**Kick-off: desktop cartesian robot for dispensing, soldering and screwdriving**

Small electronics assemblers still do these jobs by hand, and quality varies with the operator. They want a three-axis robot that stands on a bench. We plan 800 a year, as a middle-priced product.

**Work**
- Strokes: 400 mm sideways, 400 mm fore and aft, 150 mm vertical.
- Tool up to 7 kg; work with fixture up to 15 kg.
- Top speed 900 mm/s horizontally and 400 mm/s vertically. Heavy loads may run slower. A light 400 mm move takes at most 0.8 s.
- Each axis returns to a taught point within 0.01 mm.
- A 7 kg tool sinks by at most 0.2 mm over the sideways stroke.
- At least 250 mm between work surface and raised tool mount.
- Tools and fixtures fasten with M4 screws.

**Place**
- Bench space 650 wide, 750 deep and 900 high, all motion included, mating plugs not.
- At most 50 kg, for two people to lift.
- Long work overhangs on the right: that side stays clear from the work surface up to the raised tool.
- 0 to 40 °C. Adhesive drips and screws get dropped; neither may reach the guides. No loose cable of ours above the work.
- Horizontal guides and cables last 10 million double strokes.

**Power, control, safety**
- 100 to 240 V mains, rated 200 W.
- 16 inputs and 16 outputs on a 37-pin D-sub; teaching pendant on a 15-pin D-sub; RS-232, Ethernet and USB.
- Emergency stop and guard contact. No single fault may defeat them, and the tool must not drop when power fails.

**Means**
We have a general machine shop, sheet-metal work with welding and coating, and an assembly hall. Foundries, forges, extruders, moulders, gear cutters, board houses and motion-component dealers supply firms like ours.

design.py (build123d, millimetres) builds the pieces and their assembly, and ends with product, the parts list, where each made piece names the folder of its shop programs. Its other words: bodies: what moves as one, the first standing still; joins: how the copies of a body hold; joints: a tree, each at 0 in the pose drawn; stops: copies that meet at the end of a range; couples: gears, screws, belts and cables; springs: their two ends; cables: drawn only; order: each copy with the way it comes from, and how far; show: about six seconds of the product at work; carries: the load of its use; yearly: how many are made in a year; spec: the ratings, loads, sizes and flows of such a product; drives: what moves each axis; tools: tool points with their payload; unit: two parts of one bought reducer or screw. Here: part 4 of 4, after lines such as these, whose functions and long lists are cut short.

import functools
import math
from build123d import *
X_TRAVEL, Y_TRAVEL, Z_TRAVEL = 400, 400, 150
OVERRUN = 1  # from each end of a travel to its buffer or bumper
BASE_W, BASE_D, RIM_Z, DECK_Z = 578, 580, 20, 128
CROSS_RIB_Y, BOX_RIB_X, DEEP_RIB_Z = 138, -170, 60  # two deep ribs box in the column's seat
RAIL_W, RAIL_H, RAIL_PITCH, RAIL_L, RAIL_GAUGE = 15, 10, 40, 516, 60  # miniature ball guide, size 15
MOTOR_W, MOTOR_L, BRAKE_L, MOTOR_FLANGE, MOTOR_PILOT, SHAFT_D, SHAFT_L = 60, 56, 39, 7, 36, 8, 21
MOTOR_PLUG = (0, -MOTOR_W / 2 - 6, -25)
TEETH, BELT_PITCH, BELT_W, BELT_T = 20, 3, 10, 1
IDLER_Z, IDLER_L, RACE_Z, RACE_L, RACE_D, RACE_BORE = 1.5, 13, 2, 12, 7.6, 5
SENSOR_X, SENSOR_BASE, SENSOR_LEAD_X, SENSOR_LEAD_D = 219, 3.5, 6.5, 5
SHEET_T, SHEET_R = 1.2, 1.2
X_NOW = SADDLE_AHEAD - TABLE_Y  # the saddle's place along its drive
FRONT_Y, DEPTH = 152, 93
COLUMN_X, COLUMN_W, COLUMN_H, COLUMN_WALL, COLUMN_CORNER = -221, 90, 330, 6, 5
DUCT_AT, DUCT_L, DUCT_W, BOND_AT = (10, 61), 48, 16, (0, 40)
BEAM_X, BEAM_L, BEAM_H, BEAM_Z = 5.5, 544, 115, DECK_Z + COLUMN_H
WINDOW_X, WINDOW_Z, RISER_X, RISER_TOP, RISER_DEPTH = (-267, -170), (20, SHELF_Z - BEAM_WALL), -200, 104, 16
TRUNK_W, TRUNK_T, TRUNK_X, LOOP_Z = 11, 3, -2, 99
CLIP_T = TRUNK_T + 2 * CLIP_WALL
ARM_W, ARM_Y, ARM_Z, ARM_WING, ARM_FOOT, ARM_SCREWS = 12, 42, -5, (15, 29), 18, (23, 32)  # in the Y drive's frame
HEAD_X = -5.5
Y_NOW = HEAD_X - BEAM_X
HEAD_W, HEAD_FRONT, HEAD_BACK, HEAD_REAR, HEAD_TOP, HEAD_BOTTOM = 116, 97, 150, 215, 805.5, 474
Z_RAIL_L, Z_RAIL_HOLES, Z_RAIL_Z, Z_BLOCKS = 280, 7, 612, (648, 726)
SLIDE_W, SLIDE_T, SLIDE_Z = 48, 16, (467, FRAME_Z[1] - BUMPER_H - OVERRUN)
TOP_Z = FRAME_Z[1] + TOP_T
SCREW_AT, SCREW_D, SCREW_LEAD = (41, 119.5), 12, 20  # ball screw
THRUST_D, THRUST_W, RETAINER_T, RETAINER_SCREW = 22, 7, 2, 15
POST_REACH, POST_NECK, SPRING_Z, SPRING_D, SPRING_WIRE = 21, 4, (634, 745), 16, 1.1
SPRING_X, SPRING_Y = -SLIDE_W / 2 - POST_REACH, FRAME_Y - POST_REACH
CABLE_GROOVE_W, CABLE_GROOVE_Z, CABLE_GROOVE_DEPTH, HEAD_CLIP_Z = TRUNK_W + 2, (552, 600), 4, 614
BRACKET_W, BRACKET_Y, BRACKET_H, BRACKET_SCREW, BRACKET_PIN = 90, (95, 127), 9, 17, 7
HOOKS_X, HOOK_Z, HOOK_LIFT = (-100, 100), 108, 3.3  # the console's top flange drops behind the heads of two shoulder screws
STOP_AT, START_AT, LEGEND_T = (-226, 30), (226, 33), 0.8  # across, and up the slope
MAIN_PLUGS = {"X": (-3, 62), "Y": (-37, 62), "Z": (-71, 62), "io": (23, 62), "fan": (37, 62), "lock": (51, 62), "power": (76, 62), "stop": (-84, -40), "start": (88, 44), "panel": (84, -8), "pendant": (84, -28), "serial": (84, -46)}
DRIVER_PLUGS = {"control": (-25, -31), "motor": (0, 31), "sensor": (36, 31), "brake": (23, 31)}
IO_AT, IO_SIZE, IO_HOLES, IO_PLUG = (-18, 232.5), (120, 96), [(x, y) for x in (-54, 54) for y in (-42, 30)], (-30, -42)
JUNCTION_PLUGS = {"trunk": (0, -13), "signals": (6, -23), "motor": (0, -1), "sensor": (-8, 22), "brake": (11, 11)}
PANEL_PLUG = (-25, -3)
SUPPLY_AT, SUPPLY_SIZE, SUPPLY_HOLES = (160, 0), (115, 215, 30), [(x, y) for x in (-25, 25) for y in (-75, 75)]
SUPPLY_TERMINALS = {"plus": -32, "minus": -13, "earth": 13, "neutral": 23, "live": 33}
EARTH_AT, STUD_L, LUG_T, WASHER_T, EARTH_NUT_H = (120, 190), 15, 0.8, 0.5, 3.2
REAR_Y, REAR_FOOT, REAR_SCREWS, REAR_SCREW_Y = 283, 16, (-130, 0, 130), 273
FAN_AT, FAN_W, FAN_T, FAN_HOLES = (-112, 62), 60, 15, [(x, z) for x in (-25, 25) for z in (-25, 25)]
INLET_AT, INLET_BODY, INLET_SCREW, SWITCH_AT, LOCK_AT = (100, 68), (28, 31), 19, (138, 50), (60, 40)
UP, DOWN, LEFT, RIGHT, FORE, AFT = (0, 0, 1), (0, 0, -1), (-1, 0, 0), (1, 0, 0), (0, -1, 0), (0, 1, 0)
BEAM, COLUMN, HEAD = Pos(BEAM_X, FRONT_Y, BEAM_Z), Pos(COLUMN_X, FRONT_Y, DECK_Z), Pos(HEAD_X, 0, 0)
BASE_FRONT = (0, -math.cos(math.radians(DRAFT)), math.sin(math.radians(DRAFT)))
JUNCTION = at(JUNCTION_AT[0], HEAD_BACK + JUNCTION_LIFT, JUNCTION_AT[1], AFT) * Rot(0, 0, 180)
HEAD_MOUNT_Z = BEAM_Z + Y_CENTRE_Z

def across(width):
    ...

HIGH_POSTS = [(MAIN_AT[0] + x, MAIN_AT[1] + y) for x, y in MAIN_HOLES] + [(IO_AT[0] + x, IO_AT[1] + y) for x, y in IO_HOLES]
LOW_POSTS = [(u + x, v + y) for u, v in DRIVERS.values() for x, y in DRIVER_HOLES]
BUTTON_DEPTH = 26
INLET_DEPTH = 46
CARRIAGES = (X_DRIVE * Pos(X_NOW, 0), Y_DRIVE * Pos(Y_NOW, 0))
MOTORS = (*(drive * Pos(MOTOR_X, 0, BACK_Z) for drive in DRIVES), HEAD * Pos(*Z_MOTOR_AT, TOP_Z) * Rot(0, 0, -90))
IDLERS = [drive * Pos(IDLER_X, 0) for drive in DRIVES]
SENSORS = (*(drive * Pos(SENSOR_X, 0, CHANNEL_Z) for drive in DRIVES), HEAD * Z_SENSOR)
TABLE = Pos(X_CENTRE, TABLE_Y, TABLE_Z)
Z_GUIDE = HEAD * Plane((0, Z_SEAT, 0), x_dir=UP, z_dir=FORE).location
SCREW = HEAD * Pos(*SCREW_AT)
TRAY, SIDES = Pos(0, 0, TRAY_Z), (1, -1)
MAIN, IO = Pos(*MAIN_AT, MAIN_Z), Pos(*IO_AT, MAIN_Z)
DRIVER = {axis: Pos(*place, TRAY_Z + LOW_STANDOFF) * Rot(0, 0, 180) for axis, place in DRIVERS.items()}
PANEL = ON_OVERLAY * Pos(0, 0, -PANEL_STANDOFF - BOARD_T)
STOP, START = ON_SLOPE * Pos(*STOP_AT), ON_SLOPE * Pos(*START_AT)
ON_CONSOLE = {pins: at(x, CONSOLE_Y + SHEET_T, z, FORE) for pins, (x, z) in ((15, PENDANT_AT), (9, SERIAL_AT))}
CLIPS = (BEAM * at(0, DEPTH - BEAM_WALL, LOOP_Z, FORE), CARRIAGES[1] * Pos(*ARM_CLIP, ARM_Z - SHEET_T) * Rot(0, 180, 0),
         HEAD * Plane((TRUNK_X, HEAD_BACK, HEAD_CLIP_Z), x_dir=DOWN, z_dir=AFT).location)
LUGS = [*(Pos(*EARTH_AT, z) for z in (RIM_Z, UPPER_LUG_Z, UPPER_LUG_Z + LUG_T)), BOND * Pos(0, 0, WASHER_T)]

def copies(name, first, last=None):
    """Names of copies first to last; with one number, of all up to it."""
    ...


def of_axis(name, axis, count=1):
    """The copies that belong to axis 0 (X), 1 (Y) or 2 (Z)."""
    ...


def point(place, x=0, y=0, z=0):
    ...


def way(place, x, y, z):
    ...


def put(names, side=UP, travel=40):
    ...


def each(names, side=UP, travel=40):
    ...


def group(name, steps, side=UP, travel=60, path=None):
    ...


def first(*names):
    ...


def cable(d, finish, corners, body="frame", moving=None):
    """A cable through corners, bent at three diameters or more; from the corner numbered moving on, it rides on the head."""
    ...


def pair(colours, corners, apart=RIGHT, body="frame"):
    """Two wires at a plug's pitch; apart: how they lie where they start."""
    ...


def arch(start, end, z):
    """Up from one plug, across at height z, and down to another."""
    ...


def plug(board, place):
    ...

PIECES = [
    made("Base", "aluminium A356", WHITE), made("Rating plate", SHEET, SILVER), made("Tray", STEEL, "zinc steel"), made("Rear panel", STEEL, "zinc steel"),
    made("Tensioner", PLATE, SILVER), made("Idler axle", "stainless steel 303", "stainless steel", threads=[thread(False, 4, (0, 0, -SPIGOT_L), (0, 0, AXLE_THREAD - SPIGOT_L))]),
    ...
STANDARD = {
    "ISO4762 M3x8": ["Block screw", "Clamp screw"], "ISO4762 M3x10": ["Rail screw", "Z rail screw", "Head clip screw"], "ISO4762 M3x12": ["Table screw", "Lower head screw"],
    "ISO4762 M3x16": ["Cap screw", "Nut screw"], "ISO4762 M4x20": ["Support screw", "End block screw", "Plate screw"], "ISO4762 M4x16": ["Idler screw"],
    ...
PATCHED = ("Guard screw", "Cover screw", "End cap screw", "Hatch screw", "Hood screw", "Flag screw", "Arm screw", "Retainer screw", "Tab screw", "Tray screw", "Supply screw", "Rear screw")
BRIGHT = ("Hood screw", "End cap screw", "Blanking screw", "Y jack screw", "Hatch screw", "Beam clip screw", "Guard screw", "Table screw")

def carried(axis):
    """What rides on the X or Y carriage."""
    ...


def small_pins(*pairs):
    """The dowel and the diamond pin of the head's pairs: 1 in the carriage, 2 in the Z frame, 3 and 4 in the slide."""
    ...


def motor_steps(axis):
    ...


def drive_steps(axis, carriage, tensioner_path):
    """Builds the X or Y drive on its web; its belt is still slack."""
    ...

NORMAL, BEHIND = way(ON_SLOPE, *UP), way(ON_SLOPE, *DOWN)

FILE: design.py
HEAD_STEPS = [
    first("Z frame-1"), put("Z rail-1", FORE), put(copies("Z rail screw", 7), FORE), *each(copies("Guide block", 9, 10), UP, 160),
    put("Home sensor-3", FORE), put(copies("Sensor screw", 5, 6), FORE), put("Cable clip-3", AFT), put("Head clip screw-1", FORE),
    *group("slide", [first("Slide-1"), put("Flag-3", AFT), put(copies("Flag screw", 5, 6), AFT), put("Spring post-2", LEFT), put(small_pins(3), FORE), put(small_pins(4), DOWN),
                     put("Tool bracket-1", DOWN), put(copies("Bracket screw", 2), DOWN)], FORE),
    put(copies("Block screw", 33, 40), FORE),
    # two screws hold the ball nut loosely; all four are tightened once the screw hangs in its bearings and the slide has been run to the top
    *group("ball screw", [first("Ball screw-1", "Ball nut-1"), put("Nut holder-1", UP, 100), put(["Nut screw-1", "Nut screw-3"], DOWN)], FORE),
    put(copies("Holder screw", 2), FORE), put(small_pins(2)), *group("bearing plate", [first("Bearing plate-1"), put("Bumper-1", DOWN)]), put(copies("Plate screw", 2)),
    *[put([f"Thrust inner ring-{k}", f"Thrust outer ring-{k}"]) for k in (1, 2)], put("Lock nut-1"), put("Retainer-1"), put(copies("Retainer screw", 2)), put(["Nut screw-2", "Nut screw-4"], DOWN),
    *group("tail", [first("Tail block-1"), put("Bumper-2")], path=[[0, 0, -15], [40, 0, 0]]), put(copies("Tail screw", 2), AFT),
    put("Screw pulley-1"), put("Long set screw-1", RIGHT, 15), put("Long set screw-2", AFT, 15),
    *group("Z motor", [*motor_steps(2), put("Motor mount-1"), put(copies("Motor screw", 9, 12), DOWN, 100)], UP, 120),
    # the belt goes over the pulleys' flanges while the motor is still loose; the motor is then drawn back and screwed down
    {"put": ["Z belt-1"], "in_place": "threaded"}, put(copies("Mount screw", 2)),
    put("Hood spacer-1"), put("Spring post-1", FORE), put("Balance spring-1", LEFT, 30),
    put(copies("Board spacer", 2), AFT), put("Junction board-1", AFT), put(copies("Junction screw", 2), AFT),
]
BEAM_STEPS = [
    first("Beam-1"), put("Grommet-2", DOWN), put("Cable clip-1", RIGHT, 300), put("Beam clip screw-1", AFT), *drive_steps(1, "Carriage-1", [[0, 6, 0], [60, 0, 0]]), put(small_pins(1), FORE),
    *[step for k, side in ((1, LEFT), (2, RIGHT)) for step in group(f"end block {k}", [first(f"End block-{k}"), put(f"Buffer-{k + 2}", side, 15)], FORE)], put(copies("End block screw", 4), FORE),
    put("Beam strip-1", RIGHT, 560), put(copies("Strip screw", 4), FORE), put(copies("Tie rod", 4), DOWN),
    put("Right cap-1", RIGHT), put("Left cap-1", LEFT), put([*copies("End cap screw", 4), "Y jack screw-1"], RIGHT), put(copies("End cap screw", 5, 8), LEFT), put(copies("Blanking screw", 2)),
    put("Idler screw-2", AFT, 70), put("Blind grommet-1", AFT),  # the jack screw has drawn the belt to 40 N
]
CONSOLE_STEPS = [
    first("Console-1"), put("Right console end-1", RIGHT), put("Left console end-1", LEFT),  # tack welded inside
    put("Clinch nut-1", LEFT, 10), put("Clinch nut-2", RIGHT, 10), put(copies("Panel standoff", 4), NORMAL, 15),
    put("Right cheek-1", RIGHT), put("Left cheek-1", LEFT), put("Cheek screw-1", RIGHT, 15), put("Cheek screw-2", LEFT, 15),
    *[{"put": [f"Tapping screw-{k}"], "path": [[-15 * side, 0, 0], [0, 60, 0]]} for k, side in enumerate(SIDES, 1)],
    *group("panel board", [first("Panel board-1"), put(["Display-1", *copies("Key", 2), *copies("Lamp", 2)], NORMAL)], path=[[20 * v for v in BEHIND], [0, 0, -20], [0, 80, 0]]), put(copies("Panel screw", 4), BEHIND, 10),
    put("Overlay-1", NORMAL), put("Stop legend-1", NORMAL), put("Stop button-1", NORMAL), put(["Start button-1", "Start cap-1"], NORMAL), put(["Ring nut-1", "Start nut-1"], BEHIND, 30),
    put(["Pendant socket-1", "Serial plug-1"], AFT, 70), put(copies("Jack post", 4), FORE),
]
TRAY_STEPS = [
    first("Tray-1"), put([*copies("High standoff", len(HIGH_POSTS)), *copies("Low standoff", len(LOW_POSTS)), "Earth stud-1"], DOWN),
    *each(["Earth lug-1", "Toothed washer-1", "Earth nut-1", "Earth lug-2", "Earth lug-3", "Toothed washer-2", "Earth nut-2"]),
    *group("main board", [first("Main board-1"), put(["USB socket-1", "LAN socket-1"])]), *group("IO board", [first("IO board-1"), put("IO socket-1")]), put(copies("Driver board", 3)),
    put(copies("Board screw", len(HIGH_POSTS + LOW_POSTS))), put("Supply-1"), put(copies("Supply screw", 4), DOWN),
    *group("rear panel", [first("Rear panel-1"), put(copies("Clinch nut", 3, 5), UP, 10), put([*copies("Clinch nut", 6, 7), "Fan-1"], FORE), put(copies("Fan screw", 4), AFT),
                          put(["Inlet-1", "Power switch-1", "Interlock socket-1"], AFT, 60), put(copies("Inlet screw", 2), AFT), put("Ring nut-2", FORE)], AFT, 80),
    put(copies("Rear screw", 3), DOWN), put(copies("Jack post", 5, 6), AFT), put("Interlock plug-1", AFT),
]
ORDER = [
    first("Base-1"), put("Rating plate-1"), put(copies("Guard", 2)), put(copies("Guard screw", 6)), *drive_steps(0, "Saddle-1", [[0, 0, -130]]),
    put("X tension screw-1", FORE), put("Idler screw-1", DOWN),  # the first draws the belt to 40 N, the second locks it
    *[step for k, side in ((1, FORE), (2, AFT)) for step in group(f"cover support {k}", [first(f"Cover support-{k}"), put(f"Buffer-{k}", side, 15)])],
    put(copies("Support screw", 8)), put("X cover-1"), put(copies("Cover screw", 4)), put("Table-1"), put(copies("Table screw", 4)),
    put("Grommet-1"), *group("column", [first("Column-1"), put(["Dowel-2", "Diamond pin-1"], DOWN), put(["Dowel-3", "Diamond pin-2"])]), *group("beam", BEAM_STEPS, UP, 380),
    put(copies("Rod washer", 4), DOWN), put(copies("Rod nut", 4), DOWN), *each(["Toothed washer-3", "Earth lug-4", "Earth screw-1"], DOWN), put("Hatch-1", AFT), put(copies("Hatch screw", 4), AFT),
    *group("head", HEAD_STEPS, FORE, 130), put(copies("Head screw", 2) + copies("Lower head screw", 2), FORE, 60),
    *group("hood", [first("Hood front-1"), put("Hood side-1", RIGHT), put("Hood side-2", LEFT), put("Hood back-1", AFT)], UP, 350),  # TIG welded, seams dressed
    put(copies("Hood screw", 3), RIGHT), put(copies("Hood screw", 4, 6), LEFT), put("Hood screw-7"),
    # the earth lead's loop lets the tray lie 130 mm below its place; with the tray in, the axes' leads are plugged through the base's front opening
    *group("tray", TRAY_STEPS, DOWN, 130), put(copies("Tray screw", 4), DOWN), put(copies("Tab screw", 2), AFT), put(copies("Foot", 4), DOWN), put(copies("Foot screw", 4), DOWN),
    # the console's leads are plugged while it lies 100 mm ahead of its place
    put(copies("Hook screw", 2), BASE_FRONT, 15), *group("console", CONSOLE_STEPS, path=[[0, 0, HOOK_LIFT], [0, -100, 0]]), put(copies("Ear screw", 2), FORE, 70),
]

# Rails: mains, 100 to 240 V and 2 A at most, runs from the fused inlet through the rocker switch (live core) to the supply; earth goes to the tray's stud, and on to the supply and the base.
#   24 V 8.8 A runs from the supply to the main board, which makes 5 V 1.5 A (USB, pendant) and 3.3 V 0.5 A (logic). Each lead that carries a rail has its own fuse.
#   The motor rail, 24 V 7.2 A at most, passes two force-guided relays in series, K1 and K2, and a precharge resistor that K3 bridges; a 4 A fuse feeds each driver.
#   Each of the two coils hangs on its own contact of the stop button and of the interlock (or its bridging plug), and drops out 0.4 s or more after that opens.
#   In that time the controller, which stays live, brings the axes to rest (0.27 s from top speed) and sets the Z brake. It reads both loops, both relays and the rail before it starts again.
# Each driver board takes its rails and step pulses by one control cable, and feeds each of the motor's five windings 2.4 A from a full bridge of its own.
#   It reads its axis's home sensor and switches a brake (used on Z, 24 V 0.25 A), which it lets fall at once if the rail sinks under 20 V.
# X and Y: a motor cable of ten cores AWG 22 and a sensor lead each. Z: a trunk of two high-flex flat cables, eight cores AWG 22 each, up the column and round a loop of 25 mm radius
#   in the beam's trough to the junction board, then motor, brake and sensor leads. The trunk is folded where it turns on edge, and is drawn by its thickness
# Leads end in keyed plugs on the boards' own sockets, and the plugs are left undrawn
# Stop button, start button, panel board, pendant socket, serial plug, interlock socket, I/O board and fan (24 V 2 W) each have a lead to the main board.
MAINS = {name: plug(MAIN, place) for name, place in MAIN_PLUGS.items()}
TERMINAL = {name: (SUPPLY_AT[0] + x, SUPPLY_AT[1] + SUPPLY_SIZE[1] / 2 - 7, RIM_Z + SUPPLY_SIZE[2] - 12) for name, x in SUPPLY_TERMINALS.items()}
INLET_BACK, SWITCH_BACK, GREY, BLACK = REAR_Y - INLET_DEPTH, REAR_Y - 17, "grey rubber", "black rubber"
X_PLUG, Y_PLUG, Z_PLUG = (point(place, *MOTOR_PLUG) for place in MOTORS)
X_LEAD, Y_LEAD, Z_LEAD = (point(place, SENSOR_LEAD_X) for place in SENSORS)
DUCT_Y, RISER, LOOP = FRONT_Y + DUCT_AT[1], BEAM_X + RISER_X + 8, BEAM_Z + LOOP_Z
LOOP_REAR, LOOP_FRONT, HEAD_RUN = (point(place, z=CLIP_T / 2)[1] for place in CLIPS)
LOOP_R, LOOP_TIP, GROOVE, TRUNK_R = (LOOP_REAR - LOOP_FRONT) / 2, BEAM_X + 155, HEAD_X + TRUNK_X, 3.04 * TRUNK_T
ON_ARM, IN_GROOVE = HEAD_MOUNT_Z + ARM_Y + SHEET_T + TRUNK_T / 2 + 0.1, HEAD_BACK - CABLE_GROOVE_DEPTH + TRUNK_T / 2 + 0.1
UNDER_RIB = DEEP_RIB_Z - 10
Z_TRUNK = plug(DRIVER["Z"], DRIVER_PLUGS["motor"])
JUNCTIONS = {name: plug(HEAD * JUNCTION, place) for name, place in JUNCTION_PLUGS.items()}


def to_driver(axis, name, z):
    end = plug(DRIVER[axis], DRIVER_PLUGS[name])
    return [(*end[:2], z), end]


def to_main(name, z):
    return [(*MAINS[name][:2], z), MAINS[name]]


def to_junction(name, y):
    return [(JUNCTIONS[name][0], y, JUNCTIONS[name][2]), JUNCTIONS[name]]


def from_button(place):
    return [point(place, z=-BUTTON_DEPTH + LEGEND_T), point(place, z=-BUTTON_DEPTH - 18)]


def under_rib(x, z=UNDER_RIB):
    """Forward under the deep cross rib."""
    return [(x, CROSS_RIB_Y + 20, z), (x, CROSS_RIB_Y - 20, z)]


def to_terminal(name):
    return [(TERMINAL[name][0], CROSS_RIB_Y + 20, UNDER_RIB + 3), (*TERMINAL[name][:2], UNDER_RIB + 3), TERMINAL[name]]


EARTH_LOOP = [(0, -28), (-180, -28), (-180, -170), (-240, -170), (-240, -28), (COLUMN_X - EARTH_AT[0], -28)]
CABLES = [
    cable(2.5, "brown rubber", [(INLET_AT[0] + 7, INLET_BACK, 60), (INLET_AT[0] + 7, 222, 60), (SWITCH_AT[0], 222, SWITCH_AT[1] + 3.5), (SWITCH_AT[0], SWITCH_BACK, SWITCH_AT[1] + 3.5)]),
    cable(2.5, "brown rubber", [(SWITCH_AT[0], SWITCH_BACK, SWITCH_AT[1] - 3.5), (SWITCH_AT[0], 240, SWITCH_AT[1] - 3.5), *to_terminal("live")]),
    cable(2.5, "blue rubber", [(INLET_AT[0] - 7, INLET_BACK, 60), (INLET_AT[0] - 7, 210, 60), *to_terminal("neutral")]),
    cable(2.5, "green rubber", [(INLET_AT[0], INLET_BACK, 76), (INLET_AT[0], 215, 76), (EARTH_AT[0] - 22, EARTH_AT[1], 55), (EARTH_AT[0] - 22, EARTH_AT[1], RIM_Z + 1.4), (EARTH_AT[0] - 4, EARTH_AT[1], RIM_Z + 1.4)]),
    cable(2.5, "green rubber", [point(LUGS[1], 4, 0, LUG_T / 2), point(LUGS[1], 22, 0, LUG_T / 2), *to_terminal("earth")]),
    cable(2.5, "green rubber", [*[point(LUGS[2], x, y, LUG_T / 2) for x, y in [(0, -4), *EARTH_LOOP]], point(LUGS[3], 0, 30, 10), point(LUGS[3], 0, 4, LUG_T + 0.4)]),
    *[cable(3, colour, arch(TERMINAL[name], (MAINS["power"][0] + dx, *MAINS["power"][1:]), z)) for name, colour, dx, z in (("plus", "red rubber", -2, 68), ("minus", BLACK, 2, 64))],
    cable(6, GREY, [*to_main("X", 86)[::-1], (75, -240, 86), *to_driver("X", "control", 86)]),
    *[cable(6, GREY, [*to_main(axis, 68)[::-1], *to_driver(axis, "control", 68)]) for axis in "YZ"],
    cable(4, GREY, [plug(IO, IO_PLUG), (*plug(IO, IO_PLUG)[:2], 80), *under_rib(plug(IO, IO_PLUG)[0]), *to_main("io", 74)]),
    *pair(("red", "black"), [(FAN_AT[0] + FAN_W / 2, 274, 84), (-62, 274, 84), *under_rib(-62), *to_main("fan", 82)], UP),
    cable(4, "orange rubber", [(LOCK_AT[0], REAR_Y - 20, LOCK_AT[1]), *under_rib(LOCK_AT[0], LOCK_AT[1]), *to_main("lock", 74)]),
    # the console's leads lie in loops that give 100 mm or more
    cable(4, "yellow rubber", [*from_button(STOP), (-150, -215, 84), *to_main("stop", 72)]),
    *pair(("green", "black"), [*from_button(START), (190, -160, 76), *to_main("start", 74)]),
    cable(5, GREY, [point(PANEL, *PANEL_PLUG), point(PANEL, *PANEL_PLUG, -28), (140, -180, 72), *to_main("panel", 76)]),
    cable(4, GREY, [point(ON_CONSOLE[15], z=-10), point(ON_CONSOLE[15], z=-115), (105, -226, 64), *to_main("pendant", 64)]),
    cable(4, GREY, [point(ON_CONSOLE[9], z=-10), point(ON_CONSOLE[9], z=-30), (225, -230, 58), (175, -230, 58), (175, -300, 58), *to_main("serial", 58)]),
    cable(7, BLACK, [X_PLUG, (X_PLUG[0] - 24, *X_PLUG[1:]), *under_rib(X_PLUG[0] - 24), (110, -170, 54), *to_driver("X", "motor", 54)]),
    cable(2.5, BLACK, [X_LEAD, (*X_LEAD[:2], 92), *to_driver("X", "sensor", 92)]),
    cable(7, BLACK, [Y_PLUG, (*Y_PLUG[:2], UNDER_RIB), *under_rib(Y_PLUG[0]), *to_driver("Y", "motor", 56)]),
    cable(2.5, BLACK, [Y_LEAD, (Y_LEAD[0], DUCT_Y - 4, Y_LEAD[2]), (Y_LEAD[0], DUCT_Y - 4, BEAM_Z + 17), (-203, DUCT_Y - 4, BEAM_Z + 17), (-203, DUCT_Y - 4, 42), *under_rib(-203, 42), *to_driver("Y", "sensor", 46)]),
    cable(TRUNK_T, BLACK, [*to_driver("Z", "motor", 68)[::-1], (-208, -150, 68), *under_rib(-193, 55)[::-1], (-193, DUCT_Y + 2, 55), (-193, DUCT_Y + 2, BEAM_Z + 26), (RISER, LOOP_REAR, BEAM_Z + 60),
                           (RISER, LOOP_REAR, LOOP), (LOOP_TIP, LOOP_REAR, LOOP, LOOP_R), (LOOP_TIP, LOOP_FRONT, LOOP, LOOP_R), (HEAD_X + ARM_WING[0], LOOP_FRONT, LOOP), (GROOVE, LOOP_FRONT, ON_ARM + 0.5),
                           (GROOVE, IN_GROOVE, ON_ARM, TRUNK_R), (GROOVE, IN_GROOVE, 582), (GROOVE, HEAD_RUN, 600), (GROOVE, HEAD_RUN, JUNCTIONS["trunk"][2]), (GROOVE, 176, JUNCTIONS["trunk"][2]),
                           *to_junction("trunk", 176)], moving=11),
    *[cable(2.5, BLACK, [(*Z_TRUNK[:2], 54), (Z_TRUNK[0] - 12, Z_TRUNK[1], z), *to_driver("Z", name, z)]) for name, z in (("brake", 48), ("sensor", 52))],
    cable(2.5, BLACK, [(GROOVE, HEAD_RUN, HEAD_CLIP_Z), (GROOVE, HEAD_RUN, JUNCTIONS["signals"][2]), (GROOVE, 176, JUNCTIONS["signals"][2]), *to_junction("signals", 176)], "head"),
    cable(6, BLACK, [Z_PLUG, (JUNCTIONS["motor"][0] - 4, *Z_PLUG[1:]), *to_junction("motor", Z_PLUG[1])], "head"),
    *pair(("red", "black"), [point(MOTORS[2], 10, 4 - MOTOR_W / 2, -80), point(MOTORS[2], 10, -66, -80), *to_junction("brake", point(MOTORS[2], 10)[1])], UP, "head"),
    cable(2.5, BLACK, [Z_LEAD, (Z_LEAD[0], 170, Z_LEAD[2]), *to_junction("sensor", 170)], "head"),
]

DEGREES_A_MM = 360 / (TEETH * BELT_PITCH)
# from stop to stop; the controller keeps to the travels
X_RANGE, Y_RANGE, Z_RANGE = ([middle + end for end in across(travel + 2 * OVERRUN)] for middle, travel in ((X_NOW, X_TRAVEL), (-Y_NOW, Y_TRAVEL), (Z_TRAVEL / 2, Z_TRAVEL)))
TOOL_POINT = [HEAD_X, BRACKET_Y[0], SLIDE_Z[0] - BRACKET_H / 2]

product = {
    "name": "Desktop Cartesian dispensing robot, three axes, 400 x 400 x 150",
    "yearly": 800,
    "pieces": {name: piece for entry in PIECES for name, piece in entry.items()} | {
        name: {"bought": what + (" with thread lock patch DIN 267-28" if name in PATCHED else ""), **({"finish": "stainless steel"} if name in BRIGHT else {})}
        for what, names in STANDARD.items() for name in names},
    "bodies": {
        "frame": ["Base-1"],
        "table": ["Saddle-1", "Table-1", *copies("Table screw", 4), "Dowel-1", "Key dowel-1", *carried(0)],
        "head": ["Carriage-1", *carried(1), "Z frame-1", *copies("Head screw", 2), *copies("Lower head screw", 2), *small_pins(1, 2), "Z rail-1", *copies("Z rail screw", 7), "Bearing plate-1", *copies("Plate screw", 2),
                 *copies("Thrust outer ring", 2), "Retainer-1", *copies("Retainer screw", 2), "Motor mount-1", *copies("Mount screw", 2), "Z motor-1", *copies("Motor screw", 9, 12), "Z belt-1",
                 "Tail block-1", *copies("Tail screw", 2), *copies("Bumper", 2), "Home sensor-3", *copies("Sensor screw", 5, 6), "Spring post-1", "Balance spring-1",
                 "Cable arm-1", *copies("Arm screw", 2), *copies("Cable clip", 2, 3), "Arm clip screw-1", "Head clip screw-1", "Junction board-1", *copies("Board spacer", 2), *copies("Junction screw", 2),
                 "Hood spacer-1", "Hood front-1", *copies("Hood side", 2), "Hood back-1", *copies("Hood screw", 7)],
        "tool": ["Slide-1", *copies("Guide block", 9, 10), *copies("Block screw", 33, 40), "Nut holder-1", *copies("Holder screw", 2), "Ball nut-1", *copies("Nut screw", 4), "Tool bracket-1",
                 *copies("Bracket screw", 2), *small_pins(3, 4), "Flag-3", *copies("Flag screw", 5, 6), "Spring post-2"],
        **{f"{tag} rotor": [shaft, f"Pulley-{k + 1}", *of_axis("Set screw", k, 2)] for k, (tag, shaft) in enumerate((("X", "Rotor-1"), ("Y", "Rotor-2"), ("Z", "Z rotor-1")))},
        **{f"{tag} idler": [f"Idler-{k + 1}"] for k, tag in enumerate("XY")},
        "Z screw": ["Ball screw-1", *copies("Thrust inner ring", 2), "Lock nut-1", "Screw pulley-1", *copies("Long set screw", 2)],
    },
    # Threadlocker goes on the lock nut, the set screws and the tie rods' upper ends. Idler screws take 2.5 N m, and rod nuts 8 N m more than their inserts' running torque.
    "joins": [
        ["Rating plate-1", "Base-1", "glue"], ["Overlay-1", "Console-1", "glue"], ["Power switch-1", "Rear panel-1", "snap"], ["Grommet-1", "Base-1", "press"], ["Grommet-2", "Beam-1", "press"],
        *[[f"E-clip-{k}", f"Idler axle-{k}", "snap"] for k in (1, 2)], ["Blind grommet-1", "Beam-1", "press"],
        *[[name, seat, "glue"] for name, seat in zip(copies("Buffer", 4), copies("Cover support", 2) + copies("End block", 2))],
        *[[pin_name, piece, "press"] for piece, pins in (("Saddle-1", ["Dowel-1", "Key dowel-1"]), ("Column-1", copies("Dowel", 2, 3) + copies("Diamond pin", 2)), ("Carriage-1", small_pins(1)), ("Z frame-1", small_pins(2)),
                                                         ("Slide-1", small_pins(3, 4)), ("Right console end-1", ["Clinch nut-1"]), ("Left console end-1", ["Clinch nut-2"]),
                                                         ("Console-1", copies("Panel standoff", 4)), ("Rear panel-1", copies("Clinch nut", 3, 7)),
                                                         ("Tray-1", copies("High standoff", len(HIGH_POSTS)) + copies("Low standoff", len(LOW_POSTS)) + ["Earth stud-1"])) for pin_name in pins],
        *[[a, b, "weld"] for a, b in (("Hood side-1", "Hood front-1"), ("Hood side-2", "Hood front-1"), ("Hood back-1", "Hood front-1"), ("Hood back-1", "Hood side-1"), ("Hood back-1", "Hood side-2"),
                                      ("Right console end-1", "Console-1"), ("Left console end-1", "Console-1"))],
        *[[part_name, board, "solder"] for board, parts in (("Main board-1", ["USB socket-1", "LAN socket-1"]), ("IO board-1", ["IO socket-1"]),
                                                            ("Panel board-1", ["Display-1", *copies("Key", 2), *copies("Lamp", 2)])) for part_name in parts],
    ],
    "joints": [
        {"name": "X", "type": "slide", "on": "frame", "moves": "table", "at": point(CARRIAGES[0], z=RAIL_H), "axis": AFT, "range": X_RANGE},
        {"name": "Y", "type": "slide", "on": "frame", "moves": "head", "at": point(CARRIAGES[1], z=RAIL_H), "axis": RIGHT, "range": Y_RANGE},
        {"name": "Z", "type": "slide", "on": "head", "moves": "tool", "at": point(Z_GUIDE, sum(Z_BLOCKS) / 2, z=RAIL_H), "axis": DOWN, "range": Z_RANGE},
        *[{"name": f"{tag} motor", "type": "hinge", "on": on, "moves": f"{tag} rotor", "at": point(place), "axis": way(place, *UP)} for tag, on, place in zip("XYZ", ("frame", "frame", "head"), MOTORS)],
        *[{"name": f"{tag} idler", "type": "hinge", "on": "frame", "moves": f"{tag} idler", "at": point(place, z=RACE_Z + RACE_L / 2), "axis": way(place, *UP)} for tag, place in zip("XY", IDLERS)],
        {"name": "Z screw", "type": "hinge", "on": "head", "moves": "Z screw", "at": point(SCREW, z=TOP_Z - THRUST_W), "axis": UP},
    ],
    "stops": [{"joint": joint, "at": end, "between": [moving, stop]} for joint, end, moving, stop in (
        ("X", X_RANGE[1], "Saddle-1", "Buffer-1"), ("X", X_RANGE[0], "Saddle-1", "Buffer-2"), ("Y", Y_RANGE[1], "Carriage-1", "Buffer-3"), ("Y", Y_RANGE[0], "Carriage-1", "Buffer-4"),
        ("Z", Z_RANGE[0], "Slide-1", "Bumper-1"), ("Z", Z_RANGE[1], "Ball nut-1", "Bumper-2"))],
    "couples": [
        {"follows": "X motor", "drive": "X", "ratio": DEGREES_A_MM, "between": ["Pulley-1", "Belt clamp-1"], "belt": "Belt-1"},
        {"follows": "X idler", "drive": "X motor", "between": ["Idler-1", "Pulley-1"], "belt": "Belt-1"},
        {"follows": "Y motor", "drive": "Y", "ratio": -DEGREES_A_MM, "between": ["Pulley-2", "Belt clamp-2"], "belt": "Belt-2"},
        {"follows": "Y idler", "drive": "Y motor", "between": ["Idler-2", "Pulley-2"], "belt": "Belt-2"},
        {"follows": "Z screw", "drive": "Z", "ratio": 360 / SCREW_LEAD, "between": ["Ball screw-1", "Ball nut-1"], "unit": True},
        {"follows": "Z motor", "drive": "Z screw", "between": ["Pulley-3", "Screw pulley-1"], "belt": "Z belt-1"},
    ],
    "springs": [{"copy": "Balance spring-1", "from": ["head", point(HEAD, SPRING_X, SPRING_Y, SPRING_Z[1] - POST_NECK / 2)], "to": ["tool", point(HEAD, SPRING_X, SPRING_Y, SPRING_Z[0] + POST_NECK / 2)]}],
    # X and Y: 0.85 N m running and 1.15 N m holding on a pitch radius of 9.55 mm. Z: 0.6 and 1.15 N m on a 20 mm lead at 90% efficiency.
    # Full load at 3.4 m/s2 asks 64 N of X, 49 N of Y and 121 N of Z; top speed is for light loads. The brake holds 3.6 times the loaded slide; the spring only lightens it.
    "drives": [
        {"joint": "X", "by": ["Motor-1", "Rotor-1"], "rated": 89, "peak": 120, "speed": 900},
        {"joint": "Y", "by": ["Motor-2", "Rotor-2"], "rated": 89, "peak": 120, "speed": 900},
        {"joint": "Z", "by": ["Z motor-1", "Z rotor-1"], "rated": 170, "peak": 325, "speed": 400, "brake": True},
    ],
    "tools": [{"on": "Tool bracket-1", "at": TOOL_POINT, "payload_kg": 7}, {"on": "Table-1", "at": point(TABLE), "payload_kg": 15}],
    "carries": [{"on": ["Table-1"], "newtons": 147}, {"on": ["Tool bracket-1"], "newtons": 69}],
    "cables": CABLES,
    "order": ORDER,
    "show": [
        {"move": {"X": 40, "Y": -30}, "seconds": 0.7}, {"move": {"Z": 150}, "seconds": 0.7},
        *[{"move": step, "seconds": 0.5, "steady": True} for step in ({"Y": 110}, {"X": 180}, {"Y": -30}, {"X": 40})],
        {"move": {"Z": 0}, "seconds": 0.6}, {"move": {"X": 250, "Y": 205}, "seconds": 0.8}, {"move": {"X": -145, "Y": -185}, "seconds": 1.1}, {"move": {"X": 0, "Y": 0}, "seconds": 0.7},
    ],
    "spec": {"size": [584, 631, 807], "grams": 42000, "volts": 230, "watts": 200},
}
